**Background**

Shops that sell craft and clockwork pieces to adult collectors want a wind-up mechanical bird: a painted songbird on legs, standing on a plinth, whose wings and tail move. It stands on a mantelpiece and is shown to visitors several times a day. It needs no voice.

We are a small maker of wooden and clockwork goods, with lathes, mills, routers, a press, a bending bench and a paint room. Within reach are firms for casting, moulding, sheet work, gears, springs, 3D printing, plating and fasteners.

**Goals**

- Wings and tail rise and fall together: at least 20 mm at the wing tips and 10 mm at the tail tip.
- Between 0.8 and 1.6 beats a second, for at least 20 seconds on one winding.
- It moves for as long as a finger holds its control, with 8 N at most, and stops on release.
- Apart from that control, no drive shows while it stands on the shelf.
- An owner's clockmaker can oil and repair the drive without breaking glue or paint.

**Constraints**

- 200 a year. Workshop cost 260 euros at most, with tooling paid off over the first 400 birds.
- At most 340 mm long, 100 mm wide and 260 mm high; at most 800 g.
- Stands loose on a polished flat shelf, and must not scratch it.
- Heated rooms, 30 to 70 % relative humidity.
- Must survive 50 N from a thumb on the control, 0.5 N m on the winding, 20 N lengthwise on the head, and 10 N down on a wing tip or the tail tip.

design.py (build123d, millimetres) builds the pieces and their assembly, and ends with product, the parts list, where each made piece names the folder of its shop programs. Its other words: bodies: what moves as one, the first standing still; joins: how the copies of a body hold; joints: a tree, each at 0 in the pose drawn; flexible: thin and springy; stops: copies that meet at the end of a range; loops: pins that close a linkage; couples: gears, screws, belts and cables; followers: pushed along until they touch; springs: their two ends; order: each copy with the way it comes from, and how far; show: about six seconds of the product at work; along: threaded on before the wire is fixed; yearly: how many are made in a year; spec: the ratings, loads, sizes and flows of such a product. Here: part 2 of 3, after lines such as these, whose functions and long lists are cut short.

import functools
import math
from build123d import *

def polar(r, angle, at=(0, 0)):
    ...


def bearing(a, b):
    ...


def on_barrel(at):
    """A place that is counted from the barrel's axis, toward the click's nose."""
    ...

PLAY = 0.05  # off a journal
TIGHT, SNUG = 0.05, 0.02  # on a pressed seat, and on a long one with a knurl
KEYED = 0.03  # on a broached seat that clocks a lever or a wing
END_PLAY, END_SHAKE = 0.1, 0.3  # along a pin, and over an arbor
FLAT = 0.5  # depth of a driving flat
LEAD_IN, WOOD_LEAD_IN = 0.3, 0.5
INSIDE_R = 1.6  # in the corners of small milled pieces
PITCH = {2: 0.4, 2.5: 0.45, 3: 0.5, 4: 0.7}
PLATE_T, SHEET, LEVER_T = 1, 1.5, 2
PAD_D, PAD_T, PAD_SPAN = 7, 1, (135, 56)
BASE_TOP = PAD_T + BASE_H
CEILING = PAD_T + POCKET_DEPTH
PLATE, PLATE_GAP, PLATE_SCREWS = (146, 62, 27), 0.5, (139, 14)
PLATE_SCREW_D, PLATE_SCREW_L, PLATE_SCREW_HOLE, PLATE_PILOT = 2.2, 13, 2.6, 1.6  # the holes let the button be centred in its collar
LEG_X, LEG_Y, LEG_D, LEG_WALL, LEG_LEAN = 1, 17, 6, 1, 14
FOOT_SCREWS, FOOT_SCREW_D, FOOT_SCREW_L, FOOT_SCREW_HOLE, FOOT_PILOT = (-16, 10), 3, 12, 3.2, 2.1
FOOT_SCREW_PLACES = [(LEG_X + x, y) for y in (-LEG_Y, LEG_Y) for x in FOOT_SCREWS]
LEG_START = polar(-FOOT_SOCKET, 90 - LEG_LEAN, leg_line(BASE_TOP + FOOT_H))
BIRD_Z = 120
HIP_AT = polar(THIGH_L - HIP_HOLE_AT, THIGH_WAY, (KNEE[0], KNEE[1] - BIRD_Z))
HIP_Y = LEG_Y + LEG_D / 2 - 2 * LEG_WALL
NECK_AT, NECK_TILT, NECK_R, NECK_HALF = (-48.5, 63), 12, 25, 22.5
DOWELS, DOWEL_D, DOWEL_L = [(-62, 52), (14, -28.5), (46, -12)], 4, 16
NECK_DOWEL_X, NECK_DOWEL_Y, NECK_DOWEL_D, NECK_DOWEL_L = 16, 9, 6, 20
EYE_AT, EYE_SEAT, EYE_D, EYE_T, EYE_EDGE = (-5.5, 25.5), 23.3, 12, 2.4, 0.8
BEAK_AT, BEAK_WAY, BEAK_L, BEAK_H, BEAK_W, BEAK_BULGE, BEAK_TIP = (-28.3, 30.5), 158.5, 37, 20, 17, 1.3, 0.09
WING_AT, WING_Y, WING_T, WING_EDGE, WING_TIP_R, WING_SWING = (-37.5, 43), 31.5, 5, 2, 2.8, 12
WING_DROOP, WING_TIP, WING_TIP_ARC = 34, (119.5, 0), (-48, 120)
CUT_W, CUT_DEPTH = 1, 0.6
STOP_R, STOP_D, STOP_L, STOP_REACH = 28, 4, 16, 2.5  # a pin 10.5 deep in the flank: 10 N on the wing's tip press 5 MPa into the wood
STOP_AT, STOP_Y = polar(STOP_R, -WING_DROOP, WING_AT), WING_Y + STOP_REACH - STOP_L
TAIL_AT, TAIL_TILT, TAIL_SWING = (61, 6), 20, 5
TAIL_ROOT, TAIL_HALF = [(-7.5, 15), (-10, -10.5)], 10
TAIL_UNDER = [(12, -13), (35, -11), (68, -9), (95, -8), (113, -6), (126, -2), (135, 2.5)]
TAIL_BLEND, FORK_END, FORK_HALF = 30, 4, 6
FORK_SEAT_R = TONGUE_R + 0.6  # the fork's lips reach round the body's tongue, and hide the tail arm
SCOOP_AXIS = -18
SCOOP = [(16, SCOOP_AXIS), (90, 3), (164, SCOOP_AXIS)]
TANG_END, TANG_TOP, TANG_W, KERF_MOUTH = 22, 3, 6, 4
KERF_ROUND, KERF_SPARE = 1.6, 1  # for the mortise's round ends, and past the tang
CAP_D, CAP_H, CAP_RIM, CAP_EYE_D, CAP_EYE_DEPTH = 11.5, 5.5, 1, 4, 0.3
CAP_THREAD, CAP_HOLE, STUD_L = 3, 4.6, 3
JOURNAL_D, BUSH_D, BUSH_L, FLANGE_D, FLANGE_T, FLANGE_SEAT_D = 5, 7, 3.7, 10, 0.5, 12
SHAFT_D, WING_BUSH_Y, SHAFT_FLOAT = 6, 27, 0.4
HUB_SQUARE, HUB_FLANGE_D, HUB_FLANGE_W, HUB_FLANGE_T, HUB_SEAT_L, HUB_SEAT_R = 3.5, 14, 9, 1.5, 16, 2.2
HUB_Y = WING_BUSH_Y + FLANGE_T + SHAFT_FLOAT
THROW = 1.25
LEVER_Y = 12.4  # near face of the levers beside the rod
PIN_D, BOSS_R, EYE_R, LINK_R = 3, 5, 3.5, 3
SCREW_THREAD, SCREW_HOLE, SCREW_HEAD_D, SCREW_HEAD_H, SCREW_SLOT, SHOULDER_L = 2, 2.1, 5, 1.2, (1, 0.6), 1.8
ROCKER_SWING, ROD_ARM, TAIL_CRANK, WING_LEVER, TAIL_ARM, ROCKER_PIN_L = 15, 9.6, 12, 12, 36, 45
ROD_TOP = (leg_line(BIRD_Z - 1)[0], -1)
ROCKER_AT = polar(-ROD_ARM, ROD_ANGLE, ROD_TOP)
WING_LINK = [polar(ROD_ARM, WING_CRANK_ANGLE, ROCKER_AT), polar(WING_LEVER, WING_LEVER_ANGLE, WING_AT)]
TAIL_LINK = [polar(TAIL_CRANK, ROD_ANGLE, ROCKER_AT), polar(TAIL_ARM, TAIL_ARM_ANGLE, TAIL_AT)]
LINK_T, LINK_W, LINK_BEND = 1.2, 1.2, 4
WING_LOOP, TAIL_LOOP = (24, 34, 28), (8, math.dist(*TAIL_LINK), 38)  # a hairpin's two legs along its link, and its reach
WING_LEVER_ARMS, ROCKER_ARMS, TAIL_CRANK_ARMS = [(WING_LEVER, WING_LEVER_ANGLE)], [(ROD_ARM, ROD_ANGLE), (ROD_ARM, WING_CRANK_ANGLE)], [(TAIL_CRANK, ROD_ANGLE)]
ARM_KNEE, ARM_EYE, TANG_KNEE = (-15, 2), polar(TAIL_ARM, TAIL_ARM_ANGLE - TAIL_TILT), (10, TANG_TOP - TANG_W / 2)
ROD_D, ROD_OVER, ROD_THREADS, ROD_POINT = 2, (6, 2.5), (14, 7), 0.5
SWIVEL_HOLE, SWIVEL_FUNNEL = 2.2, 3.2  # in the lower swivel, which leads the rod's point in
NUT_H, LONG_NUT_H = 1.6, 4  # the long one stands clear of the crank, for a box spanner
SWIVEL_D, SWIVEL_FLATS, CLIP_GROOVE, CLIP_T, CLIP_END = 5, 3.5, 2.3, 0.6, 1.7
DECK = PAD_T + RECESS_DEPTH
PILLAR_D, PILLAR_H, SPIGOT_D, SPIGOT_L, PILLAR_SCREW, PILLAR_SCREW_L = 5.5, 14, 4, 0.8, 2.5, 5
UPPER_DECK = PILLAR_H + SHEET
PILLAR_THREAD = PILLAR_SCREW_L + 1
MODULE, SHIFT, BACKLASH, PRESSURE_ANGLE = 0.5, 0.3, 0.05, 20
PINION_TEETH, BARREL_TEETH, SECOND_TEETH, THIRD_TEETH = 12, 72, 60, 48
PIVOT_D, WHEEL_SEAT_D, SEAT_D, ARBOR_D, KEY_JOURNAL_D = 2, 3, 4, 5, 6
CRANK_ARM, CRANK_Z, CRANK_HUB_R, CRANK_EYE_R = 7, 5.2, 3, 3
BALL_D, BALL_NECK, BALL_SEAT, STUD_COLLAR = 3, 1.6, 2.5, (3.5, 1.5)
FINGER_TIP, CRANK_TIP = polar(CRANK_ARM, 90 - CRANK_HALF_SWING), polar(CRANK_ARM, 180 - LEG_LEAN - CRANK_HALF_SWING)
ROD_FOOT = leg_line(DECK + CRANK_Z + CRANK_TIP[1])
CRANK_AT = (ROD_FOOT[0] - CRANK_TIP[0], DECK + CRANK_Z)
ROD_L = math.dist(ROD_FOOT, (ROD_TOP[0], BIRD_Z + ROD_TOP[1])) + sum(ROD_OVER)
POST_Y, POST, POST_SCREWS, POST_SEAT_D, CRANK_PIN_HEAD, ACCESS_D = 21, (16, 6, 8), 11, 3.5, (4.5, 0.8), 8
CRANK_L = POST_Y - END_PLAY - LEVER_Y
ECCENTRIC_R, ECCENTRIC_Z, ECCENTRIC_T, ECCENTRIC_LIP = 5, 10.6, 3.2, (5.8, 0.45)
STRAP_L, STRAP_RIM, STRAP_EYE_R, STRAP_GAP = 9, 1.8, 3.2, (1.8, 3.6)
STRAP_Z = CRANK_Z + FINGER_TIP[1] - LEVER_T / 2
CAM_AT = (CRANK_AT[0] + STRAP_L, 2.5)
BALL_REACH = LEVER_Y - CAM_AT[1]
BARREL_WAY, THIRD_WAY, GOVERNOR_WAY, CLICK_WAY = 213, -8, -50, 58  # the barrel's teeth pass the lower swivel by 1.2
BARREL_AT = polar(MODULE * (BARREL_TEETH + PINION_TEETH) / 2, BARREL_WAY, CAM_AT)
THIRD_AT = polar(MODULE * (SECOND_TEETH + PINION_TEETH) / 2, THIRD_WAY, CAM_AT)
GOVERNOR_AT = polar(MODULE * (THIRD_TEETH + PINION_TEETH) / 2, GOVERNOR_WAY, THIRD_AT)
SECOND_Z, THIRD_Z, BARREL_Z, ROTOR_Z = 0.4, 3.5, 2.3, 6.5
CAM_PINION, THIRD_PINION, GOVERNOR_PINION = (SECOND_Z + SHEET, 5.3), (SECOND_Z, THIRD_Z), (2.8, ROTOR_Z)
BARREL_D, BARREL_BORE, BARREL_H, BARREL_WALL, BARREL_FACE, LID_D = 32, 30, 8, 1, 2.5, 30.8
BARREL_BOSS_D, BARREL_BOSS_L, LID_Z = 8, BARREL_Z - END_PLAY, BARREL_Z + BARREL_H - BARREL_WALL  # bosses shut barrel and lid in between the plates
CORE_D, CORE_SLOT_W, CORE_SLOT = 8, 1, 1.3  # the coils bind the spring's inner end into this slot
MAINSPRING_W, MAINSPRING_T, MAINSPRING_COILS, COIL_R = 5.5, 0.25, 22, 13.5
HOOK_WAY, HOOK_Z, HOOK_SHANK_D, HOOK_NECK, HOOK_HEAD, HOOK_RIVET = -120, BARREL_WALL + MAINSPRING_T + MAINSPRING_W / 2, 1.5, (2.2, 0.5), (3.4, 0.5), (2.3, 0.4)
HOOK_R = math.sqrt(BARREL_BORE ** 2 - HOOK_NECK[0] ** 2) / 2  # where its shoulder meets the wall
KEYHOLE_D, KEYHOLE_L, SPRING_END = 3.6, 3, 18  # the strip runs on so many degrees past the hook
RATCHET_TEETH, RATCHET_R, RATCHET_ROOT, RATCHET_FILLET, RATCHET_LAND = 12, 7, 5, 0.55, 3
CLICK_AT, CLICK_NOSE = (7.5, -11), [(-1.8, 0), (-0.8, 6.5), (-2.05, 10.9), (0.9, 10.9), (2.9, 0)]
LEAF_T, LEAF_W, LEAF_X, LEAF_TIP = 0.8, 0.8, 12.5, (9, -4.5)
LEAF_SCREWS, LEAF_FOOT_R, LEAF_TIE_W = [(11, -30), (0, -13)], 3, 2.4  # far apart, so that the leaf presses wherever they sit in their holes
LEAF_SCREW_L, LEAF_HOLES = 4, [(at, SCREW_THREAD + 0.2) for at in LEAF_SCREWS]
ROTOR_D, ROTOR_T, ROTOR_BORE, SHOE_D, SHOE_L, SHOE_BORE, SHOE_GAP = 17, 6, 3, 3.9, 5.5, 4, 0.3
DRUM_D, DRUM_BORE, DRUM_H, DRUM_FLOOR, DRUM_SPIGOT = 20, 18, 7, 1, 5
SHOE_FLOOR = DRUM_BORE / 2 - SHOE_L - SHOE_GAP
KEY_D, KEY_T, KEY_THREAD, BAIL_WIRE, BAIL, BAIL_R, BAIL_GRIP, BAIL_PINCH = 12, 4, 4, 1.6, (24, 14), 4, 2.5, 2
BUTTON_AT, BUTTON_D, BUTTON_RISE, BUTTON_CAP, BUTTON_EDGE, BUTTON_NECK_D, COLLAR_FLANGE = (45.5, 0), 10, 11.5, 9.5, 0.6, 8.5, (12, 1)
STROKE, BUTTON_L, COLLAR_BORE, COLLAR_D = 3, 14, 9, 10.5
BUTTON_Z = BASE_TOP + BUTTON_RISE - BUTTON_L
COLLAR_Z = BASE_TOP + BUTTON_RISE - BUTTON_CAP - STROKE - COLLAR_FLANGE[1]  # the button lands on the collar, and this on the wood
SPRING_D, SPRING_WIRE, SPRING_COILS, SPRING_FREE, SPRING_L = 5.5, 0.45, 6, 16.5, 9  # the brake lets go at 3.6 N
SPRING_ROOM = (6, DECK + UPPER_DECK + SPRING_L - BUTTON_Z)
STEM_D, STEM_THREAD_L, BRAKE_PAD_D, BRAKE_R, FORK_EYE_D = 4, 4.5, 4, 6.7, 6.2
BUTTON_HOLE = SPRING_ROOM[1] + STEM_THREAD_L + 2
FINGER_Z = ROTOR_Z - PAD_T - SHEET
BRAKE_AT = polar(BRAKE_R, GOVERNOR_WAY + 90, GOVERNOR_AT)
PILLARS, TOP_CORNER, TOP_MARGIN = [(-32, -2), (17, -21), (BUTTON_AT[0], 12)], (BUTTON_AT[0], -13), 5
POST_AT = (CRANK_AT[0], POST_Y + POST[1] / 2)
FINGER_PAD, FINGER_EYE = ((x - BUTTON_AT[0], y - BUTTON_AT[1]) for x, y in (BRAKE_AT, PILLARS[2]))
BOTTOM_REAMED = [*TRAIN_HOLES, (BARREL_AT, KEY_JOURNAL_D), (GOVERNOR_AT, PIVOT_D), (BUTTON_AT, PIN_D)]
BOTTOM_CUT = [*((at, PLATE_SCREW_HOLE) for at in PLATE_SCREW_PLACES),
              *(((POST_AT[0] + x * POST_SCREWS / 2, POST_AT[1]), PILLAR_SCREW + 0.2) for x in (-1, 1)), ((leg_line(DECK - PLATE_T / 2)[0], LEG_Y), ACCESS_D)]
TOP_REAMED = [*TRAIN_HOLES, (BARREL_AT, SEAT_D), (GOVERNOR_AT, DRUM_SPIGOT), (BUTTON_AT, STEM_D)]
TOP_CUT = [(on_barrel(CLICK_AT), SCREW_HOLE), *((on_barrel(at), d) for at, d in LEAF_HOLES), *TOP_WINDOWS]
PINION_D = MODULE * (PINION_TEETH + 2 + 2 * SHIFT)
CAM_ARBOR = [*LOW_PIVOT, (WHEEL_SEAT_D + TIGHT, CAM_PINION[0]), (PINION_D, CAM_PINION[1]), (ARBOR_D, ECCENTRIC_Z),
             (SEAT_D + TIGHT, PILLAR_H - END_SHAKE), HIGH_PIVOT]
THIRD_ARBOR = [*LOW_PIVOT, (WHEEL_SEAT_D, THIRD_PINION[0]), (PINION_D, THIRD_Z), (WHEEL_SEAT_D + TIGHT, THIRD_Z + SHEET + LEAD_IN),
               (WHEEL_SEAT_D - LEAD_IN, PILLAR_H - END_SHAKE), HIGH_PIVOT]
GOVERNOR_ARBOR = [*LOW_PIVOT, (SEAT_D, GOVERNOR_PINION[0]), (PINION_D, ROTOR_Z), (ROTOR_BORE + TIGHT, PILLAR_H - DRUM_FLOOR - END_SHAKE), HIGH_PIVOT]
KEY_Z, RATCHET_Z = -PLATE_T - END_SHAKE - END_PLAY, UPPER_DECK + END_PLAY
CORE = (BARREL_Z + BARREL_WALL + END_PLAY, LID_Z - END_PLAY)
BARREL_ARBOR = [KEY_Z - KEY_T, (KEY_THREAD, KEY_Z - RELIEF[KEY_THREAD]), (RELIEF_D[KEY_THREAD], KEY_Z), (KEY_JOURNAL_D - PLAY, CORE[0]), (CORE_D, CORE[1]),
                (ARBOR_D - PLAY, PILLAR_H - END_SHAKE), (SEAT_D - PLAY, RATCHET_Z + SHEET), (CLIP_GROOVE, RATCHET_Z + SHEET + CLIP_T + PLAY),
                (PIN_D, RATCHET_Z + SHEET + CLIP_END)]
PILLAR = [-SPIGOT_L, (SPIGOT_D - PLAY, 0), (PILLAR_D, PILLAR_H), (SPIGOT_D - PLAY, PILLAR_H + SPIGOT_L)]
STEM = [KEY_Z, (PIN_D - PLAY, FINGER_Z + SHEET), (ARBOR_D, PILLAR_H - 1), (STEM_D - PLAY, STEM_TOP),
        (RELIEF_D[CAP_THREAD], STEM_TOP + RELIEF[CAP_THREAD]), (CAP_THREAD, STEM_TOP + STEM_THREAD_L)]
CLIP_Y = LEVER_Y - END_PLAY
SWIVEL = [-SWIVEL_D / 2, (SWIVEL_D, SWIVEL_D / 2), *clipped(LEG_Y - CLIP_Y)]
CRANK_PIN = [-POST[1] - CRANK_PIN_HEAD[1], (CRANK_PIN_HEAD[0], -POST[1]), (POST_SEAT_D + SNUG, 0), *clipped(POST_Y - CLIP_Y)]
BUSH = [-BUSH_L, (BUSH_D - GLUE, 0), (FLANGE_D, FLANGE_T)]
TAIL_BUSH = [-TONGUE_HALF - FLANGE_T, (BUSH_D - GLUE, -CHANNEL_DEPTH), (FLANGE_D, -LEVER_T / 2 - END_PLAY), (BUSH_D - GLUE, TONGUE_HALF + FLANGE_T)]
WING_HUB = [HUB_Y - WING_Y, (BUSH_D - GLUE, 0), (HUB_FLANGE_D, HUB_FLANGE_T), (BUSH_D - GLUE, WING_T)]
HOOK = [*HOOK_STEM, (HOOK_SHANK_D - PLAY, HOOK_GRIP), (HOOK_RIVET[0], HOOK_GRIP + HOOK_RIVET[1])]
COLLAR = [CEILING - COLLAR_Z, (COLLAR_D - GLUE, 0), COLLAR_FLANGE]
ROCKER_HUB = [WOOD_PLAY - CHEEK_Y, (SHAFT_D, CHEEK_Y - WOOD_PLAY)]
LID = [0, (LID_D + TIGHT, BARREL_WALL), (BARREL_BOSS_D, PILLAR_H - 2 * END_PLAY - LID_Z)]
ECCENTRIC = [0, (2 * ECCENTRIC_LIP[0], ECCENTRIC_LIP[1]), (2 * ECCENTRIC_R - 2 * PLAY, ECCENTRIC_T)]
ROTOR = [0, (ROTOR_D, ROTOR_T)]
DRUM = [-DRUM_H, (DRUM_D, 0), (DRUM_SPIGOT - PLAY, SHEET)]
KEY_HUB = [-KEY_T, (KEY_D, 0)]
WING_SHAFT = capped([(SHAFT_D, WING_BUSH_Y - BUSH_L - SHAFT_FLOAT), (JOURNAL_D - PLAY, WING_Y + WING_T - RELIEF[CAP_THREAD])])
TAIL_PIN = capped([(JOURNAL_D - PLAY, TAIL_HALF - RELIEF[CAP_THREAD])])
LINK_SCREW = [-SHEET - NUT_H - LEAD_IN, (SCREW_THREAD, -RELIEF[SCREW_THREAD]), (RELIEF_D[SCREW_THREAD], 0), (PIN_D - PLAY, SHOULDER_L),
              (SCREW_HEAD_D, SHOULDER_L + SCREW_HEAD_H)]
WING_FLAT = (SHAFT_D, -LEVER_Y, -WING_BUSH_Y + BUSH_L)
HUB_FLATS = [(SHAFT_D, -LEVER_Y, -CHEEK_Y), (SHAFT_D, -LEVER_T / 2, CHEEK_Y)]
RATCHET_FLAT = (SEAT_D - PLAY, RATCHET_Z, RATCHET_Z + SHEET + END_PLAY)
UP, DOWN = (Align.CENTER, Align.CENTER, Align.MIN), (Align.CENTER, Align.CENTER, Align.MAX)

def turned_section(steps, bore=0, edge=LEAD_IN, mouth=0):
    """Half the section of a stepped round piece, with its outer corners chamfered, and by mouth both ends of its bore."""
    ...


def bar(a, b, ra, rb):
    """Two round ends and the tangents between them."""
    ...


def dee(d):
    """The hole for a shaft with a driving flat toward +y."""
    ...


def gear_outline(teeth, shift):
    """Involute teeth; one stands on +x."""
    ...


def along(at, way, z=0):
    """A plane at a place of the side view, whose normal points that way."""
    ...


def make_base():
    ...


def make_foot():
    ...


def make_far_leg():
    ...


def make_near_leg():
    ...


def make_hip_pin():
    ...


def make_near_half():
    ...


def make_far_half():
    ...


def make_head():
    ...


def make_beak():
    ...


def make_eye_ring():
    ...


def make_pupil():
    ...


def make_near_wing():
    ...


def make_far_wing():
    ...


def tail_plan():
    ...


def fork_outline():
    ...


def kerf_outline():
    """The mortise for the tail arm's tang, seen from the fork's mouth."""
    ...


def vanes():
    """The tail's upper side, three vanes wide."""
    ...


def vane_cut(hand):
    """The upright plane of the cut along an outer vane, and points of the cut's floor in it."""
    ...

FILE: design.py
def make_tail():
    fan, plan, fork, kerf, cuts = vanes(), tail_plan(), fork_outline(), kerf_outline(), [vane_cut(hand) for hand in (-1, 1)]
    with BuildPart() as tail:
        add(fan)
        for plane, floor in cuts:
            with BuildSketch(plane):
                with BuildLine():
                    Spline(*floor)
                    Polyline(floor[0], (floor[0][0], TAIL_ROOT[0][1]), (floor[-1][0], TAIL_ROOT[0][1]), floor[-1])
                make_face()
            extrude(amount=CUT_W / 2, both=True, mode=Mode.SUBTRACT)
            with Locations(*(plane * along(end, 90) for end in (floor[0], floor[-1]))):
                Cylinder(CUT_W / 2, TAIL_ARM, align=UP, mode=Mode.SUBTRACT)
        extrude(plan, amount=TAIL_ARM, both=True, mode=Mode.INTERSECT)
        with BuildSketch() as profile:
            with BuildLine():
                Polyline(TAIL_UNDER[-1], (TAIL_UNDER[-1][0], TAIL_ROOT[0][1]), *TAIL_ROOT, TAIL_UNDER[0])
                Spline(*TAIL_UNDER)
            make_face()
            fillet(profile.vertices().sort_by(Axis.Y)[0], TAIL_BLEND)
        extrude(amount=TAIL_ARM, both=True, mode=Mode.INTERSECT)
        with BuildSketch():  # hollow under the fan
            with BuildLine():
                ThreePointArc(*SCOOP)
                Line(SCOOP[0], SCOOP[-1])
            make_face()
        revolve(axis=Axis((0, SCOOP_AXIS, 0), (1, 0, 0)), mode=Mode.SUBTRACT)
        extrude(fork, amount=TAIL_ARM, both=True, mode=Mode.SUBTRACT)
        Cylinder(FORK_SEAT_R, 2 * FORK_HALF, mode=Mode.SUBTRACT)
        extrude(kerf, amount=TANG_END + KERF_SPARE - FORK_END, dir=(1, 0, 0), mode=Mode.SUBTRACT)
        with Locations(along((FORK_SEAT_R - KERF_MOUTH / 4, TANG_TOP), -90)):  # it leads the tang in
            Cylinder(KERF_MOUTH / 2, TANG_W, align=UP, mode=Mode.SUBTRACT)
        with Locations((0, 0, TAIL_HALF)):
            CounterSinkHole(JOURNAL_D / 2, JOURNAL_D / 2 + WOOD_LEAD_IN, 3 * TAIL_HALF, 90)
    return tail.part


# Pivots

def cap_section():
    with BuildSketch(Plane.XZ) as outline:
        with BuildLine():
            Polyline((CAP_EYE_D / 2, CAP_H), (CAP_EYE_D / 2, CAP_H - CAP_EYE_DEPTH), (0, CAP_H - CAP_EYE_DEPTH), (0, 0), (CAP_D / 2, 0), (CAP_D / 2, CAP_RIM))
            TangentArc((CAP_D / 2, CAP_RIM), (CAP_EYE_D / 2, CAP_H), tangent=(-0.25, 1))
        make_face()
    return outline.sketch


def make_cap():
    outline = cap_section()
    with BuildPart() as cap:
        revolve(outline, Axis.Z)
        Cylinder(CAP_THREAD / 2, CAP_HOLE, align=UP, mode=Mode.SUBTRACT)
    return cap.part


def turned(steps, bore=0, mouth=0):
    outline = turned_section(steps, bore, mouth=mouth)
    with BuildPart() as piece:
        revolve(outline, Axis.Z)
    return piece.part


def with_flats(steps, flats, bore=0):
    """A turned piece with flats toward +y, each (diameter, from, to)."""
    outline = turned_section(steps, bore)
    with BuildPart() as piece:
        revolve(outline, Axis.Z)
        for d, a, b in flats:
            with Locations((0, d - FLAT, (a + b) / 2)):
                Box(d, d, abs(b - a), mode=Mode.SUBTRACT)
    return piece.part


def make_pivot_bush():
    return turned(BUSH, JOURNAL_D, LEAD_IN)


def make_tail_bush():
    return turned(TAIL_BUSH, JOURNAL_D, LEAD_IN)


def make_wing_shaft():
    blank = with_flats(WING_SHAFT, [WING_FLAT])
    with BuildPart() as shaft:
        add(blank)
        for end in (Plane.XY, -Plane.XY):
            with BuildSketch(end.offset(HUB_Y)):
                Circle(SHAFT_D / 2)
                Rectangle(HUB_SQUARE - KEYED, HUB_SQUARE - KEYED, mode=Mode.SUBTRACT)
            extrude(amount=WING_Y + WING_T - HUB_Y, mode=Mode.SUBTRACT)
    return shaft.part


def make_wing_hub():
    outline = turned_section(WING_HUB)
    with BuildPart() as hub:
        revolve(outline, Axis.Z)
        Box(HUB_FLANGE_D + 1, HUB_FLANGE_W, 3 * WING_T, mode=Mode.INTERSECT)
        Box(HUB_SQUARE, HUB_SQUARE, 3 * WING_T, mode=Mode.SUBTRACT)
    return hub.part


def make_tail_pin():
    return turned(TAIL_PIN)


# Linkage

def make_rocker_hub():
    return with_flats(ROCKER_HUB, HUB_FLATS, PIN_D + PLAY)


def lever_outline(arms):
    """A boss for a flatted shaft, with arms of (length, angle)."""
    blades, seat = [bar((0, 0), polar(*arm), BOSS_R, EYE_R) for arm in arms], dee(SHAFT_D + KEYED)
    with BuildSketch() as outline:
        add(blades)
        add(seat, mode=Mode.SUBTRACT)
    return outline.sketch


def plate(outline, thickness, holes):
    """A flat piece with holes of (place, diameter)."""
    with BuildPart() as piece:
        extrude(outline, amount=thickness, dir=(0, 0, 1))
        for at, d in holes:
            with Locations(at):
                Cylinder(d / 2, thickness, align=UP, mode=Mode.SUBTRACT)
    return piece.part


def make_wing_lever():
    return plate(lever_outline(WING_LEVER_ARMS), LEVER_T, [(polar(*WING_LEVER_ARMS[0]), SCREW_THREAD)])


def make_rocker():
    return plate(lever_outline(ROCKER_ARMS), LEVER_T, [(polar(*ROCKER_ARMS[0]), PIN_D), (polar(*ROCKER_ARMS[1]), SCREW_THREAD)])


def make_tail_crank():
    return plate(lever_outline(TAIL_CRANK_ARMS), LEVER_T, [(polar(*TAIL_CRANK_ARMS[0]), SCREW_THREAD)])


def tail_arm_outline():
    blades = [bar((0, 0), ARM_KNEE, BOSS_R, LINK_R), bar(ARM_KNEE, ARM_EYE, LINK_R, EYE_R), bar((0, 0), TANG_KNEE, BOSS_R, TANG_W / 2),
              bar(TANG_KNEE, (TANG_END - TANG_W / 2, TANG_KNEE[1]), TANG_W / 2, TANG_W / 2)]
    with BuildSketch() as outline:
        add(blades)
    return outline.sketch


def make_tail_arm():
    return plate(tail_arm_outline(), LEVER_T, [((0, 0), BUSH_D), (ARM_EYE, SCREW_THREAD)])


def link_outline(ends, loop):
    """Two eyes, and a hairpin between them."""
    eyes, (first, second, reach) = [(0, 0), (math.dist(*ends), 0)], loop
    corners = dict.fromkeys([eyes[0], (first, 0), (first, reach), (second, reach), (second, 0), eyes[1]])
    with BuildSketch() as outline:
        with BuildLine():
            FilletPolyline(*corners, radius=LINK_BEND)
            offset(amount=LINK_W / 2)
        make_face()
        with Locations(*eyes):
            Circle(LINK_R)
        fillet([v for v in outline.vertices() for x, _ in eyes if abs(math.hypot(v.X - x, v.Y) - LINK_R) < PLAY and abs(v.Y) > PLAY], LINK_W / 2)
    return outline.sketch


def make_wing_link():
    return plate(link_outline(WING_LINK, WING_LOOP), LINK_T, [((0, 0), PIN_D), ((math.dist(*WING_LINK), 0), PIN_D)])


def make_tail_link():
    return plate(link_outline(TAIL_LINK, TAIL_LOOP), LINK_T, [((0, 0), PIN_D), ((math.dist(*TAIL_LINK), 0), PIN_D)])


def make_link_screw():
    outline = turned_section(LINK_SCREW)
    with BuildPart() as screw:
        revolve(outline, Axis.Z)
        with Locations((0, 0, SHOULDER_L + SCREW_HEAD_H)):
            Box(2 * SCREW_HEAD_D, *SCREW_SLOT, align=DOWN, mode=Mode.SUBTRACT)
    return screw.part


def make_crank_pin():
    return turned(CRANK_PIN)


def swivel(hole):
    outline = turned_section(SWIVEL)
    with BuildPart() as piece:
        revolve(outline, Axis.Z)
        with GridLocations(0, SWIVEL_FLATS + SWIVEL_D, 1, 2):
            Box(SWIVEL_D, SWIVEL_D, SWIVEL_D, mode=Mode.SUBTRACT)
        Cylinder(hole / 2, SWIVEL_D, rotation=(90, 0, 0), mode=Mode.SUBTRACT)
    return piece.part


def make_upper_swivel():
    return swivel(ROD_D)


def make_lower_swivel():
    blank = swivel(SWIVEL_HOLE)
    with BuildPart() as piece:
        add(blank)
        with Locations(along((0, SWIVEL_FLATS / 2), 90)):
            Cone(0, SWIVEL_FUNNEL / 2, SWIVEL_FUNNEL / 2, align=DOWN, mode=Mode.SUBTRACT)
    return piece.part


def make_pull_rod():
    with BuildPart() as rod:
        Cylinder(ROD_D / 2, ROD_L, align=UP)
        chamfer(rod.edges().filter_by(GeomType.CIRCLE), ROD_POINT)
    return rod.part


def felt(d):
    with BuildPart() as pad:
        Cylinder(d / 2, PAD_T, align=UP)
    return pad.part


def make_base_pad():
    return felt(PAD_D)


def make_brake_pad():
    return felt(BRAKE_PAD_D)


def bell_crank_outline():
    arms = [bar((0, 0), tip, CRANK_HUB_R, CRANK_EYE_R) for tip in (FINGER_TIP, CRANK_TIP)]
    with BuildSketch() as outline:
        add(arms)
        fillet(outline.vertices().sort_by_distance(polar(CRANK_HUB_R * 1.5, (bearing((0, 0), FINGER_TIP) + bearing((0, 0), CRANK_TIP)) / 2))[0], INSIDE_R)
    return outline.sketch


def make_bell_crank():
    outline = bell_crank_outline()
    with BuildPart() as crank:
        extrude(outline, amount=LEVER_T, dir=(0, 0, 1))
        Cylinder(CRANK_HUB_R - FLAT, CRANK_L - LEVER_T, align=DOWN)
        for at, d in (((0, 0), PIN_D), (CRANK_TIP, PIN_D), (FINGER_TIP, BALL_SEAT)):
            with Locations(at):
                Cylinder(d / 2, 2 * CRANK_L, mode=Mode.SUBTRACT)
    return crank.part


def ball_stud_section():
    r, neck = BALL_D / 2 - PLAY / 2, BALL_NECK / 2
    root = BALL_REACH - math.sqrt(r * r - neck * neck)
    with BuildSketch(Plane.XZ) as outline:
        with BuildLine():
            Polyline((0, BALL_REACH + r), (0, -LEVER_T), ((BALL_SEAT - LEAD_IN) / 2, -LEVER_T), ((BALL_SEAT + TIGHT) / 2, LEAD_IN - LEVER_T), ((BALL_SEAT + TIGHT) / 2, 0),
                     (STUD_COLLAR[0] / 2, 0), (STUD_COLLAR[0] / 2, STUD_COLLAR[1]), (neck, BALL_REACH - STRAP_EYE_R - 1), (neck, root))
            RadiusArc((neck, root), (r, BALL_REACH), -r)
            RadiusArc((r, BALL_REACH), (0, BALL_REACH + r), -r)
        make_face()
    return outline.sketch


def make_ball_stud():
    outline = ball_stud_section()
    with BuildPart() as stud:
        revolve(outline, Axis.Z)
    return stud.part


def strap_outline():
    """The ball's neck comes in through the gap beside the small eye."""
    blank = bar((0, 0), (-STRAP_L, 0), ECCENTRIC_R + STRAP_RIM, STRAP_EYE_R)
    with BuildSketch() as outline:
        add(blank)
        with Locations((-STRAP_L, 0)):
            Circle(BALL_D / 2, mode=Mode.SUBTRACT)
            narrow, wide = (w / 2 for w in STRAP_GAP)
            Polygon((narrow, 0), (wide, 2 * BALL_D), (-wide, 2 * BALL_D), (-narrow, 0), align=None, mode=Mode.SUBTRACT)
    return outline.sketch


def make_eccentric_strap():
    return plate(strap_outline(), LEVER_T, [((0, 0), 2 * ECCENTRIC_R)])


def make_crank_post():
    with BuildPart() as post:
        Box(*POST, align=UP)
        with GridLocations(POST_SCREWS, 0, 2, 1):
            Cylinder(PILLAR_SCREW / 2, POST[2], align=UP, mode=Mode.SUBTRACT)
        with Locations((0, 0, CRANK_Z)):
            Cylinder(POST_SEAT_D / 2, POST[1], rotation=(90, 0, 0), mode=Mode.SUBTRACT)
    return post.part


# Spring movement


def bottom_plate_outline():
    with BuildSketch() as outline:
        RectangleRounded(*PLATE)
    return outline.sketch


def make_bottom_plate():
    return plate(bottom_plate_outline(), PLATE_T, BOTTOM_REAMED + BOTTOM_CUT)


def top_plate_outline():
    with BuildSketch() as outline:
        Polygon(*PILLARS[:2], TOP_CORNER, PILLARS[2], align=None)
        offset(amount=TOP_MARGIN)
    return outline.sketch


def make_top_plate():
    return plate(top_plate_outline(), SHEET, TOP_REAMED + TOP_CUT)


def make_pillar():
    outline = turned_section(PILLAR)
    with BuildPart() as pillar:
        revolve(outline, Axis.Z)
        with Locations((0, 0, PILLAR_THREAD / 2 - SPIGOT_L), (0, 0, PILLAR_H + SPIGOT_L - PILLAR_THREAD / 2)):
            Cylinder(PILLAR_SCREW / 2, PILLAR_THREAD, mode=Mode.SUBTRACT)
    return pillar.part


def wheel_d(teeth):
    return MODULE * (teeth + 2 - 2 * SHIFT)


def make_barrel():
    teeth = gear_outline(BARREL_TEETH, -SHIFT)
    with BuildPart() as barrel:
        extrude(teeth, amount=BARREL_FACE, dir=(0, 0, 1))
        Cylinder(BARREL_D / 2, BARREL_H, align=UP)
        Cylinder(BARREL_BOSS_D / 2, BARREL_BOSS_L, align=DOWN)
        with Locations((0, 0, BARREL_H)):
            Cylinder(BARREL_BORE / 2, BARREL_H - BARREL_WALL, align=DOWN, mode=Mode.SUBTRACT)
            CounterBoreHole(KEY_JOURNAL_D / 2, LID_D / 2, BARREL_WALL)
        with Locations(along((0, 0), HOOK_WAY, HOOK_Z)):
            Cylinder(HOOK_SHANK_D / 2, BARREL_D, align=UP, mode=Mode.SUBTRACT)
    return barrel.part


def make_barrel_hook():
    """As riveted."""
    return turned(HOOK)


def make_barrel_lid():
    return turned(LID, ARBOR_D)


def make_barrel_arbor():
    blank = with_flats(BARREL_ARBOR, [RATCHET_FLAT])
    with BuildPart() as arbor:
        add(blank)
        with Locations((0, CORE_D / 2, sum(CORE) / 2)):
            Box(CORE_SLOT_W, 2 * CORE_SLOT, BARREL_H, mode=Mode.SUBTRACT)
    return arbor.part


def make_mainspring():
    """Coils clockwise from its tab in the arbor; the last half turn runs out to the wall, where the keyhole lies."""
    inner, outer, halves = CORE_D / 2, BARREL_BORE / 2 - MAINSPRING_T, 2 * MAINSPRING_COILS
    radii, end = [*(inner + (COIL_R - inner) * k / halves for k in range(halves + 1)), outer], HOOK_WAY - SPRING_END
    with BuildPart() as spring:
        with BuildSketch():
            with BuildLine():
                for skin in (0, MAINSPRING_T):
                    for k, (a, b) in enumerate(zip(radii, radii[1:])):
                        hand = -1 if k % 2 else 1
                        ThreePointArc((0, hand * (a + skin)), (hand * ((a + b) / 2 + skin), hand * (a - b) / 2), (0, -hand * (b + skin)))
                    ThreePointArc(*(polar(outer + skin, angle) for angle in (-90, HOOK_WAY, end)))
                for r, angle in ((inner, 90), (outer, end)):
                    Line(polar(r, angle), polar(r + MAINSPRING_T, angle))
            make_face()
        extrude(amount=MAINSPRING_W, dir=(0, 0, 1))
        with Locations((CORE_SLOT_W / 2 - MAINSPRING_T, inner + MAINSPRING_T / 2, 0)):
            Box(MAINSPRING_T, CORE_SLOT, MAINSPRING_W, align=(Align.MIN, Align.MAX, Align.MIN))
        with BuildSketch(along(polar(COIL_R + MAINSPRING_T, HOOK_WAY), HOOK_WAY, MAINSPRING_W / 2)):
            SlotCenterPoint((0, -KEYHOLE_L / 2), (0, 0), HOOK_NECK[0] + PLAY)
            with Locations((0, -KEYHOLE_L)):
                Circle(KEYHOLE_D / 2)
        extrude(amount=BARREL_D / 2 - COIL_R, mode=Mode.SUBTRACT)
    return spring.part


def ratchet_outline():
    step = 360 / RATCHET_TEETH
    with BuildSketch() as outline:
        tooth = [(RATCHET_ROOT, 0), (RATCHET_R, 0), (RATCHET_R, RATCHET_LAND)]
        Polygon(*(polar(r, k * step + angle) for k in range(RATCHET_TEETH) for r, angle in tooth), align=None)
        fillet([v for v in outline.vertices() if math.hypot(v.X, v.Y) < RATCHET_ROOT + PLAY], RATCHET_FILLET)
    return outline.sketch


def make_ratchet_wheel():
    outline, seat = ratchet_outline(), dee(SEAT_D)
    with BuildPart() as wheel:
        extrude(outline, amount=SHEET, dir=(0, 0, 1))
        extrude(seat, amount=SHEET, dir=(0, 0, 1), mode=Mode.SUBTRACT)
    return wheel.part


def click_outline():
    with BuildSketch() as outline:
        Polygon(*CLICK_NOSE[::-1], align=None)
        Circle(LINK_R)
        fillet(outline.vertices().sort_by_distance(CLICK_NOSE[2])[0], RATCHET_FILLET)
        fillet(outline.vertices().sort_by_distance(CLICK_NOSE[1])[:1] + outline.vertices().sort_by_distance((-1, LINK_R))[:1], INSIDE_R)
    return outline.sketch


def make_click():
    return plate(click_outline(), SHEET, [((0, 0), PIN_D)])


def click_spring_outline():
    """Two feet with a tie between them, and the leaf. Its tip is drawn 0.6 into the click's back."""
    bend = (LEAF_X, CLICK_AT[1])
    parts = [bar(*LEAF_SCREWS, LEAF_TIE_W / 2, LEAF_TIE_W / 2), bar((LEAF_X, LEAF_SCREWS[0][1]), bend, LEAF_W / 2, LEAF_W / 2), bar(bend, LEAF_TIP, LEAF_W / 2, LEAF_W / 2)]
    with BuildSketch() as outline:
        add(parts)
        with Locations(*LEAF_SCREWS):
            Circle(LEAF_FOOT_R)
        fillet(outline.vertices().sort_by_distance((LEAF_X, LEAF_SCREWS[0][1] + LEAF_FOOT_R))[:2], 1)
    return outline.sketch

def make_click_spring():
    return plate(click_spring_outline(), LEAF_T, LEAF_HOLES)


def pinion_arbor(steps, teeth):
    outline, leaves = turned_section(steps), gear_outline(PINION_TEETH, SHIFT)
    with BuildPart() as arbor:
        revolve(outline, Axis.Z)
        with BuildSketch(Plane.XY.offset(teeth[0])):
            Circle(PINION_D)
            add(leaves, mode=Mode.SUBTRACT)
        extrude(amount=teeth[1] - teeth[0], mode=Mode.SUBTRACT)
    return arbor.part


def make_cam_arbor():
    return pinion_arbor(CAM_ARBOR, CAM_PINION)


def make_third_arbor():
    return pinion_arbor(THIRD_ARBOR, THIRD_PINION)


def make_governor_arbor():
    return pinion_arbor(GOVERNOR_ARBOR, GOVERNOR_PINION)


def crossings(teeth):
    """Five holes that lighten a wheel."""
    return [(polar(teeth * MODULE * 0.27, 72 * k), round(teeth * MODULE / 4.2)) for k in range(5)]


def make_second_wheel():
    return plate(gear_outline(SECOND_TEETH, -SHIFT), SHEET, [((0, 0), WHEEL_SEAT_D), *crossings(SECOND_TEETH)])


def make_third_wheel():
    return plate(gear_outline(THIRD_TEETH, -SHIFT), SHEET, [((0, 0), WHEEL_SEAT_D), *crossings(THIRD_TEETH)])


def make_eccentric():
    outline = turned_section(ECCENTRIC)
    with BuildPart() as cam:
        revolve(outline, Axis.Z)
        with Locations((-THROW, 0)):
            Cylinder(SEAT_D / 2, ECCENTRIC_T, align=UP, mode=Mode.SUBTRACT)
    return cam.part


def make_governor_rotor():
    outline = turned_section(ROTOR, ROTOR_BORE)
    with BuildPart() as rotor:
        revolve(outline, Axis.Z)
        with Locations(*(Pos(0, 0, ROTOR_T / 2) * Rot(0, turn, 0) * Pos(0, 0, SHOE_FLOOR) for turn in (-90, 90))):
            Cylinder(SHOE_BORE / 2, ROTOR_D, align=UP, mode=Mode.SUBTRACT)
    return rotor.part


def make_governor_shoe():
    with BuildPart() as shoe:
        with BuildSketch(Plane.XZ):
            with BuildLine():
                Polyline((0, SHOE_L), (0, 0), (SHOE_D / 2, 0), (SHOE_D / 2, SHOE_L - FLAT))
                TangentArc((0, SHOE_L), (SHOE_D / 2, SHOE_L - FLAT), tangent=(1, 0))
            make_face()
        revolve(axis=Axis.Z)
    return shoe.part


def make_governor_drum():
    outline = turned_section(DRUM, PIVOT_D)
    with BuildPart() as drum:
        revolve(outline, Axis.Z)
        with Locations((0, 0, -DRUM_FLOOR)):
            Cylinder(DRUM_BORE / 2, DRUM_H, align=DOWN, mode=Mode.SUBTRACT)
    return drum.part


def make_key_hub():
    outline = turned_section(KEY_HUB, KEY_THREAD)
    with BuildPart() as hub:
        revolve(outline, Axis.Z)
        with Locations(*(Pos(0, 0, -KEY_T / 2) * Rot(0, turn, 0) * Pos(0, 0, KEY_D / 2 - BAIL_GRIP) for turn in (-90, 90))):
            Cylinder((BAIL_WIRE + END_PLAY) / 2, KEY_D, align=UP, mode=Mode.SUBTRACT)
    return hub.part


def make_key_bail():
    """Its sides are bent BAIL_PINCH degrees further, so that its ends press on the floors of the hub's holes."""
    tip, half, reach = KEY_D / 2 - BAIL_GRIP, BAIL[0] / 2, BAIL[1]
    with BuildPart() as bail:
        with BuildLine() as path:
            FilletPolyline((tip, 0), (half, 0), (half, reach), (-half, reach), (-half, 0), (-tip, 0), radius=BAIL_R)
        with BuildSketch(Plane.YZ.offset(tip)):
            Circle(BAIL_WIRE / 2)
        sweep(path=path.line)
    return bail.part


# Button and brake


def button_section():
    with BuildSketch(Plane.XZ) as outline:
        Rectangle(BUTTON_NECK_D / 2, BUTTON_L, align=Align.MIN)
        with Locations((0, BUTTON_L - BUTTON_CAP)):
            Rectangle(BUTTON_D / 2, BUTTON_CAP, align=Align.MIN)
        fillet(outline.vertices().sort_by_distance((BUTTON_D, BUTTON_L))[0], BUTTON_EDGE)
        chamfer(outline.vertices().sort_by_distance((BUTTON_NECK_D / 2, 0))[0], LEAD_IN)
    return outline.sketch


def make_button():
    outline = button_section()
    with BuildPart() as button:
        revolve(outline, Axis.Z)
        Cylinder(SPRING_ROOM[0] / 2, SPRING_ROOM[1], align=UP, mode=Mode.SUBTRACT)
        Cylinder(CAP_THREAD / 2, BUTTON_HOLE, align=UP, mode=Mode.SUBTRACT)
    return button.part


def make_button_collar():
    return turned(COLLAR, COLLAR_BORE)


def make_button_stem():
    return turned(STEM)


def make_button_spring():
    with BuildPart() as spring:
        with BuildSketch():
            Circle(SPRING_D / 2)
            Circle(SPRING_D / 2 - SPRING_WIRE, mode=Mode.SUBTRACT)
        extrude(amount=SPRING_L)
    return spring.part


def brake_finger_outline():
    arms = [bar((0, 0), FINGER_PAD, EYE_R, BRAKE_PAD_D / 2 + LEAD_IN), bar((0, 0), FINGER_EYE, EYE_R, FORK_EYE_D / 2 + STRAP_RIM)]
    with BuildSketch() as outline:
        add(arms)
    return outline.sketch


def make_brake_finger():  # its eye slides on a pillar
    return plate(brake_finger_outline(), SHEET, [((0, 0), PIN_D), (FINGER_EYE, FORK_EYE_D)])


# Standard parts

def make_pan_screw(d, length, head_d, head_h):
    with BuildPart() as screw:
        Cylinder(head_d / 2, head_h, align=UP)
        fillet(screw.edges().group_by(Axis.Z)[-1], head_h / 2)
        Cylinder(d / 2, length, align=DOWN)
        with Locations((0, 0, head_h)), PolarLocations(0, 2, angular_range=180):
            Box(head_d / 2, d / 4, head_h / 2, align=DOWN, mode=Mode.SUBTRACT)
    return screw.part


def make_wood_screw(d, length):
    with BuildPart() as screw:
        with BuildSketch(Plane.XZ):
            Polygon((0, 0), (0, -length), (0.1, -length), (d / 2, 1.2 * d - length), (d / 2, -d / 2), (d, 0), align=None)
        revolve(axis=Axis.Z)
        with PolarLocations(0, 2, angular_range=180):
            Box(d, d / 4, d / 3, align=DOWN, mode=Mode.SUBTRACT)
    return screw.part


def make_nut(height):
    with BuildPart() as nut:
        with BuildSketch():
            RegularPolygon(ROD_D, 6, major_radius=False)
            Circle(ROD_D / 2, mode=Mode.SUBTRACT)
        extrude(amount=height)
    return nut.part


def make_clip():
    with BuildPart() as clip:
        with BuildSketch():
            Circle(3)
            Circle(CLIP_GROOVE / 2, mode=Mode.SUBTRACT)
            Rectangle(3, 0.85 * CLIP_GROOVE, align=(Align.MIN, Align.CENTER), mode=Mode.SUBTRACT)
        extrude(amount=CLIP_T)
    return clip.part


def make_dowel(d, length):
    with BuildPart() as dowel:
        Cylinder(d / 2, length, align=UP)
        chamfer(dowel.edges().filter_by(GeomType.CIRCLE), d / 10)
    return dowel.part


# Places

def side(at, y=0, angle=0):
    """Stands a piece that is drawn in side view at x and z."""
    return Pos(at[0], y, at[1]) * Rot(90, 0, 0) * Rot(0, 0, angle)


def bird(at, y=0, angle=0):
    return Pos(0, 0, BIRD_Z) * side(at, y, angle)


def deck(at, z=0, angle=0):
    return Pos(*at, DECK + z) * Rot(0, 0, angle)


def leaning(at, y, distance=0):
    return Pos(at[0], y, at[1]) * Rot(0, LEG_LEAN, 0) * Pos(0, 0, distance)


def point(at, y=0, z=BIRD_Z):
    return [at[0], y, z + at[1]]


FLIP = Rot(180, 0, 0)
BOTH = (Location(), FLIP)
HALF_TOOTH = 180 / PINION_TEETH
on_head = bird(NECK_AT, 0, NECK_TILT)
on_wings, on_tail = bird(WING_AT), bird(TAIL_AT, 0, TAIL_TILT)
LINK_JOINTS = [*((at, LEVER_Y) for at in WING_LINK), *((at, -LEVER_T / 2) for at in TAIL_LINK)]

if __name__ == "__main__":
    foot, pad, cap, bush, ring, pupil = make_foot(), make_base_pad(), make_cap(), make_pivot_bush(), make_eye_ring(), make_pupil()
    pillar, link_screw, shoe, hub, nut, clip = make_pillar(), make_link_screw(), make_governor_shoe(), make_wing_hub(), make_nut(NUT_H), make_clip()
    dowel, neck_dowel, foot_screw = make_dowel(DOWEL_D, DOWEL_L), make_dowel(NECK_DOWEL_D, NECK_DOWEL_L), make_wood_screw(FOOT_SCREW_D, FOOT_SCREW_L)
    plate_screw, pillar_screw = make_pan_screw(PLATE_SCREW_D, PLATE_SCREW_L, 4.2, 1.8), make_pan_screw(PILLAR_SCREW, PILLAR_SCREW_L, 5, 2.1)
    leaf_screw, stop_pin = make_pan_screw(SCREW_THREAD, LEAF_SCREW_L, 4, 1.6), make_dowel(STOP_D, STOP_L)
    assembly = Compound(children=[
        Pos(0, 0, PAD_T) * make_base(),  # Plinth-1
        *[place * pad for place in GridLocations(*PAD_SPAN, 2, 2)],  # Plinth pad
        *[Pos(LEG_X, y, BASE_TOP) * foot for y in (-LEG_Y, LEG_Y)],  # Foot
        *[Pos(*at, CEILING) * FLIP * foot_screw for at in FOOT_SCREW_PLACES],  # Foot screw
        leaning(LEG_START, -LEG_Y) * make_near_leg(),  # Near leg-1
        leaning(LEG_START, LEG_Y) * make_far_leg(),  # Far leg-1
        bird(HIP_AT, -HIP_Y - 2 * LEG_WALL) * make_hip_pin(),  # Hip pin-1
        bird((0, 0)) * make_near_half(),  # Near body half-1
        bird((0, 0)) * make_far_half(),  # Far body half-1
        *[bird(at, DOWEL_L / 2) * dowel for at in DOWELS],  # Dowel
        *[on_head * along((NECK_DOWEL_X, -NECK_DOWEL_L / 2), 90, z).location * neck_dowel for z in (NECK_DOWEL_Y, -NECK_DOWEL_Y)],  # Neck dowel
        on_head * make_head(),  # Head-1
        on_head * along(BEAK_AT, BEAK_WAY).location * make_beak(),  # Beak-1
        *[on_head * Pos(*EYE_AT) * hand * Pos(0, 0, EYE_SEAT) * ring for hand in BOTH],  # Eye ring
        *[on_head * Pos(*EYE_AT) * hand * Pos(0, 0, EYE_SEAT) * pupil for hand in BOTH],  # Pupil
        *[on_wings * hand * Pos(0, 0, WING_BUSH_Y) * bush for hand in BOTH],  # Pivot bush
        on_tail * make_tail_bush(),  # Tail bush-1
        *[place * hand * Pos(0, 0, z) * cap for place, z in ((on_wings, WING_Y + WING_T), (on_tail, TAIL_HALF)) for hand in BOTH],  # Pivot cap
        on_wings * make_wing_shaft(),  # Wing shaft-1
        bird(WING_AT, LEVER_Y + LEVER_T) * make_wing_lever(),  # Wing lever-1
        *[on_wings * hand * Pos(0, 0, WING_Y) * hub for hand in BOTH],  # Wing hub
        *[bird(STOP_AT) * hand * Pos(0, 0, STOP_Y) * stop_pin for hand in BOTH],  # Stop pin
        bird(WING_AT, -WING_Y, -WING_DROOP) * make_near_wing(),  # Near wing-1
        bird(WING_AT, WING_Y, -WING_DROOP) * make_far_wing(),  # Far wing-1
        on_tail * make_tail(),  # Tail-1
        on_tail * make_tail_pin(),  # Tail pin-1
        on_tail * Pos(0, 0, -LEVER_T / 2) * make_tail_arm(),  # Tail arm-1
        bird(ROCKER_AT, ROCKER_PIN_L / 2) * make_dowel(PIN_D, ROCKER_PIN_L),  # Rocker pin-1
        bird(ROCKER_AT) * make_rocker_hub(),  # Rocker hub-1
        bird(ROCKER_AT, LEVER_Y + LEVER_T) * make_rocker(),  # Rocker-1
        bird(ROCKER_AT, LEVER_T / 2) * make_tail_crank(),  # Tail crank-1
        bird(WING_LINK[0], LEVER_Y - END_PLAY, bearing(*WING_LINK)) * make_wing_link(),  # Wing link-1
        bird(TAIL_LINK[0], -LEVER_T / 2 - END_PLAY, bearing(*TAIL_LINK)) * make_tail_link(),  # Tail link-1
        *[bird(at, y) * link_screw for at, y in LINK_JOINTS],  # Shoulder screw
        deck(on_barrel(CLICK_AT), UPPER_DECK) * link_screw,  # Shoulder screw-5
        leaning(ROD_FOOT, LEG_Y, -ROD_OVER[0]) * make_pull_rod(),  # Pull rod-1
        bird(ROD_TOP, LEG_Y, -LEG_LEAN) * make_upper_swivel(),  # Upper swivel-1
        side(ROD_FOOT, LEG_Y, -LEG_LEAN) * make_lower_swivel(),  # Lower swivel-1
        *[deck(on_barrel(at), PILLAR_H - NUT_H) * nut for at in (CLICK_AT, *LEAF_SCREWS)],  # Nut
        leaning(ROD_FOOT, LEG_Y, SWIVEL_FLATS / 2) * nut,  # Nut-4
        leaning(ROD_FOOT, LEG_Y, -SWIVEL_FLATS / 2 - LONG_NUT_H) * make_nut(LONG_NUT_H),  # Long nut-1
        bird(ROD_TOP, CLIP_Y, 90) * clip,  # Clip-1
        side(ROD_FOOT, CLIP_Y) * clip,  # Clip-2
        deck(BARREL_AT, RATCHET_Z + SHEET) * clip,  # Clip-3
        side(CRANK_AT, CLIP_Y, 180) * clip,  # Clip-4
        side(CRANK_AT, LEVER_Y + LEVER_T) * make_bell_crank(),  # Bell crank-1
        side(CRANK_AT, LEVER_Y) * Pos(*FINGER_TIP) * make_ball_stud(),  # Ball stud-1
        side(CRANK_AT, POST_Y) * make_crank_pin(),  # Crank pin-1
        deck(POST_AT) * make_crank_post(),  # Crank post-1
        deck((0, 0), -PLATE_T) * make_bottom_plate(),  # Bottom plate-1
        *[deck((0, 0), -PLATE_T) * place * FLIP * plate_screw for place in GridLocations(*PLATE_SCREWS, 2, 2)],  # Plate screw
        deck((0, 0), PILLAR_H) * make_top_plate(),  # Top plate-1
        *[deck(at) * pillar for at in PILLARS],  # Pillar
        *[deck(at, -PLATE_T) * FLIP * pillar_screw for at in PILLARS],  # Pillar screw
        *[deck(at, UPPER_DECK) * pillar_screw for at in PILLARS],  # Pillar screw
        *[deck(POST_AT, -PLATE_T) * place * FLIP * pillar_screw for place in GridLocations(POST_SCREWS, 0, 2, 1)],  # Pillar screw
        deck(BARREL_AT, 0, CLICK_WAY) * make_barrel_arbor(),  # Barrel arbor-1
        deck(BARREL_AT, BARREL_Z, CLICK_WAY) * make_barrel(),  # Barrel-1
        deck(BARREL_AT, BARREL_Z, CLICK_WAY) * along(polar(HOOK_R, HOOK_WAY), HOOK_WAY, HOOK_Z).location * make_barrel_hook(),  # Barrel hook-1
        deck(BARREL_AT, LID_Z) * make_barrel_lid(),  # Barrel lid-1
        deck(BARREL_AT, BARREL_Z + BARREL_WALL + MAINSPRING_T, CLICK_WAY) * make_mainspring(),  # Mainspring-1
        deck(BARREL_AT, RATCHET_Z, CLICK_WAY) * make_ratchet_wheel(),  # Ratchet wheel-1
        deck(on_barrel(CLICK_AT), RATCHET_Z, CLICK_WAY) * make_click(),  # Click-1
        deck(BARREL_AT, UPPER_DECK, CLICK_WAY) * make_click_spring(),  # Click spring-1
        *[deck(on_barrel(at), UPPER_DECK + LEAF_T) * leaf_screw for at in LEAF_SCREWS],  # Spring screw
        deck(BARREL_AT, KEY_Z, -90) * make_key_hub(),  # Key hub-1
        deck(BARREL_AT, KEY_Z - KEY_T / 2, -90) * make_key_bail(),  # Key bail-1
        deck(CAM_AT, 0, BARREL_WAY + HALF_TOOTH) * make_cam_arbor(),  # Cam arbor-1
        deck(CAM_AT, SECOND_Z, THIRD_WAY) * make_second_wheel(),  # Second wheel-1
        deck(CAM_AT, ECCENTRIC_Z) * Pos(THROW, 0) * make_eccentric(),  # Eccentric-1
        deck(CAM_AT, STRAP_Z) * Pos(THROW, 0) * make_eccentric_strap(),  # Eccentric strap-1
        deck(THIRD_AT, 0, THIRD_WAY + HALF_TOOTH) * make_third_arbor(),  # Third arbor-1
        deck(THIRD_AT, THIRD_Z, GOVERNOR_WAY) * make_third_wheel(),  # Third wheel-1
        deck(GOVERNOR_AT, 0, GOVERNOR_WAY + HALF_TOOTH) * make_governor_arbor(),  # Governor arbor-1
        deck(GOVERNOR_AT, ROTOR_Z) * make_governor_rotor(),  # Governor rotor-1
        *[deck(GOVERNOR_AT, ROTOR_Z + ROTOR_T / 2) * Rot(0, turn, 0) * Pos(0, 0, SHOE_FLOOR) * shoe for turn in (90, -90)],  # Governor shoe
        deck(GOVERNOR_AT, PILLAR_H) * make_governor_drum(),  # Governor drum-1
        deck(BUTTON_AT) * make_button_stem(),  # Button stem-1
        deck(BUTTON_AT, FINGER_Z) * make_brake_finger(),  # Brake finger-1
        deck(BRAKE_AT, FINGER_Z + SHEET) * make_brake_pad(),  # Brake pad-1
        deck(BUTTON_AT, UPPER_DECK) * make_button_spring(),  # Button spring-1
        Pos(*BUTTON_AT, BUTTON_Z) * make_button(),  # Button-1
        Pos(*BUTTON_AT, COLLAR_Z) * make_button_collar(),  # Button collar-1
    ])

GREEN, YELLOW, BRASS, STEEL = "#27402f paint", "#c9952b paint", "brass", "steel"
BEECH, BAR, STRIP, PINION = "beech", "brass C360", "brass C260", "steel C45"
FREE_CUTTING, SPRINGY = "free-cutting steel 11SMnPb30", "stainless spring steel 301"
X, Y, Z = [1, 0, 0], [0, 1, 0], [0, 0, 1]
NEAR, BELOW = [0, -1, 0], [0, 0, -1]
UP_LEG, DOWN_LEG = (point(polar(r, 90 - LEG_LEAN), z=0) for r in (1, -1))


def made(name, material, finish, **more):
    return {name: {"folder": name.lower().replace(" ", "_"), "material": material, "finish": finish, **more}}


def copies(name, *numbers):
    return [f"{name}-{n}" for n in numbers]


def put(names, way=None, travel=0, **more):
    return {"put": [names] if isinstance(names, str) else names, **({"from": way, "travel": travel} if way else {}), **more}


def hinge(name, on, at, axis, **more):
    return {"name": name, "type": "hinge", "on": on, "moves": name, "at": at, "axis": axis, **more}


def thread(male, d, a, b):
    return {"male": male, "d": d, "pitch": PITCH[d], "from": a, "to": b}


def axial(male, d, *spans):
    return [thread(male, d, [0, 0, a], [0, 0, b]) for a, b in spans]


def tapped(at):
    """A lever's eye for a shoulder screw."""
    return [thread(False, SCREW_THREAD, [*at, 0], [*at, LEVER_T])]


def studs(steps):
    return axial(True, CAP_THREAD, (steps[0], steps[1][1]), (-steps[0], -steps[1][1]))


product = {
    "name": "Wind-up songbird automaton",
    "yearly": 200,
    "pieces": {
        **made("Plinth", BEECH, GREEN), **made("Foot", BEECH, YELLOW), **made("Near body half", BEECH, GREEN), **made("Far body half", BEECH, GREEN),
        **made("Head", BEECH, GREEN), **made("Beak", BEECH, YELLOW), **made("Near wing", BEECH, GREEN), **made("Far wing", BEECH, GREEN), **made("Tail", BEECH, GREEN),
        **made("Near leg", STRIP, BRASS), **made("Far leg", STRIP, BRASS), **made("Hip pin", BAR, BRASS), **made("Eye ring", BAR, BRASS),
        **made("Pivot cap", BAR, BRASS, threads=axial(False, CAP_THREAD, (0, CAP_HOLE))), **made("Pivot bush", "phosphor bronze", "bronze"),
        **made("Wing shaft", BAR, BRASS, threads=studs(WING_SHAFT)), **made("Tail pin", BAR, BRASS, threads=studs(TAIL_PIN)),
        **made("Tail bush", "phosphor bronze", "bronze"), **made("Wing hub", BAR, BRASS), **made("Rocker hub", BAR, BRASS),
        **made("Wing lever", STRIP, BRASS, threads=tapped(polar(*WING_LEVER_ARMS[0]))), **made("Tail arm", STRIP, BRASS, threads=tapped(ARM_EYE)),
        **made("Rocker", STRIP, BRASS, threads=tapped(polar(*ROCKER_ARMS[1]))), **made("Tail crank", STRIP, BRASS, threads=tapped(polar(*TAIL_CRANK_ARMS[0]))),
        **made("Wing link", SPRINGY, STEEL), **made("Tail link", SPRINGY, STEEL),
        **made("Shoulder screw", FREE_CUTTING, STEEL, threads=axial(True, SCREW_THREAD, (LINK_SCREW[0], LINK_SCREW[1][1]))),
        **made("Crank pin", PINION, STEEL),
        **made("Pull rod", "stainless steel 304", STEEL, threads=axial(True, ROD_D, (0, ROD_THREADS[0]), (ROD_L, ROD_L - ROD_THREADS[1]))),
        **made("Upper swivel", "stainless steel 303", STEEL, threads=[thread(False, ROD_D, [0, -SWIVEL_FLATS / 2, 0], [0, SWIVEL_FLATS / 2, 0])]),
        **made("Lower swivel", "stainless steel 303", STEEL), **made("Bell crank", BAR, BRASS),
        **made("Ball stud", PINION, STEEL), **made("Eccentric strap", STRIP, BRASS),
        **made("Crank post", BAR, BRASS), **made("Bottom plate", STRIP, BRASS), **made("Top plate", STRIP, BRASS), **made("Pillar", BAR, BRASS),
        **made("Barrel", BAR, BRASS), **made("Barrel lid", BAR, BRASS), **made("Barrel hook", "mild steel S235", STEEL, set=True),
        **made("Barrel arbor", PINION, STEEL, threads=axial(True, KEY_THREAD, (BARREL_ARBOR[0], BARREL_ARBOR[1][1]))),
        **made("Ratchet wheel", PINION, STEEL), **made("Click", PINION, STEEL), **made("Click spring", SPRINGY, STEEL, flexible=True),
        **made("Key hub", BAR, BRASS, threads=axial(False, KEY_THREAD, (-KEY_T, 0))), **made("Key bail", SPRINGY, STEEL),
        **made("Cam arbor", PINION, STEEL), **made("Third arbor", PINION, STEEL), **made("Governor arbor", PINION, STEEL),
        **made("Second wheel", STRIP, BRASS), **made("Third wheel", STRIP, BRASS), **made("Eccentric", "acetal (POM)", "white plastic"),
        **made("Governor rotor", "acetal (POM)", "white plastic"), **made("Governor shoe", "stainless steel 303", STEEL), **made("Governor drum", BAR, BRASS),
        **made("Button", BAR, BRASS, threads=axial(False, CAP_THREAD, (SPRING_ROOM[1], BUTTON_HOLE))), **made("Button collar", BAR, "#6b5a35 brass"),
        **made("Button stem", FREE_CUTTING, STEEL, threads=axial(True, CAP_THREAD, (STEM[-1][1], STEM[-2][1]))),
        **made("Button spring", "spring steel", STEEL), **made("Brake finger", STRIP, BRASS),
        **made("Brake pad", "felt", "grey felt"), **made("Plinth pad", "felt", "dark green felt"),
        "Mainspring": {"bought": "clock mainspring 5.5 x 0.25 x 1300, 0.115 N m, inner tab and outer keyhole", "material": "spring steel", "finish": "blackened steel",
                       "grams": 14, "flexible": True},
        "Pupil": {"bought": "glass eye 6.5 mm, black", "material": "glass", "finish": "black plastic", "grams": 0.3},
        "Dowel": {"bought": f"beech dowel {DOWEL_D} x {DOWEL_L}", "material": BEECH, "finish": BEECH, "grams": 0.15},
        "Neck dowel": {"bought": f"beech dowel {NECK_DOWEL_D} x {NECK_DOWEL_L}", "material": BEECH, "finish": BEECH, "grams": 0.4},
        "Rocker pin": {"bought": f"ISO2338 {PIN_D}x{ROCKER_PIN_L}"}, "Stop pin": {"bought": f"ISO2338 {STOP_D}x{STOP_L}"},
        "Foot screw": {"bought": f"WOOD {FOOT_SCREW_D}x{FOOT_SCREW_L}"}, "Plate screw": {"bought": f"TAPPING {PLATE_SCREW_D}x{PLATE_SCREW_L}"},
        "Pillar screw": {"bought": f"ISO7045 M{PILLAR_SCREW}x{PILLAR_SCREW_L}"}, "Spring screw": {"bought": f"ISO7045 M{SCREW_THREAD}x{LEAF_SCREW_L}"},
        "Long nut": {"bought": f"hexagon spacer M{ROD_D} x {LONG_NUT_H}, tapped through", "material": BAR, "finish": BRASS, "grams": 0.4,
                     "threads": axial(False, ROD_D, (0, LONG_NUT_H))},
        "Nut": {"bought": "ISO4032 M2"}, "Clip": {"bought": f"DIN6799 {CLIP_GROOVE}"},
    },
    "bodies": {
        "frame": ["Plinth-1"],
        "winding": ["Barrel arbor-1", "Ratchet wheel-1", "Clip-3", "Key hub-1"],
        "bail": ["Key bail-1"],
        "click": ["Click-1"],
        "barrel": ["Barrel-1", "Barrel hook-1", "Barrel lid-1", "Mainspring-1"],  # the spring's inner end turns with the arbor
        "cam": ["Cam arbor-1", "Second wheel-1", "Eccentric-1"],
        "strap": ["Eccentric strap-1"],
        "third": ["Third arbor-1", "Third wheel-1"],
        "governor": ["Governor arbor-1", "Governor rotor-1", *copies("Governor shoe", 1, 2)],  # the shoes slide out to the drum as it spins
        "button": ["Button-1", "Button stem-1", "Brake finger-1", "Brake pad-1"],
        "bell crank": ["Bell crank-1", "Ball stud-1"],
        "rod": ["Pull rod-1", "Upper swivel-1", "Lower swivel-1", "Nut-4", "Long nut-1", *copies("Clip", 1, 2)],
        "rocker": ["Rocker hub-1", "Rocker-1", "Tail crank-1", *copies("Shoulder screw", 1, 3)],
        "wing link": ["Wing link-1"],
        "tail link": ["Tail link-1"],
        "wings": ["Wing shaft-1", "Wing lever-1", "Shoulder screw-2", "Near wing-1", "Far wing-1", *copies("Wing hub", 1, 2), *copies("Pivot cap", 1, 2)],
        "tail": ["Tail-1", "Tail arm-1", "Tail pin-1", "Shoulder screw-4", *copies("Pivot cap", 3, 4)],
    },
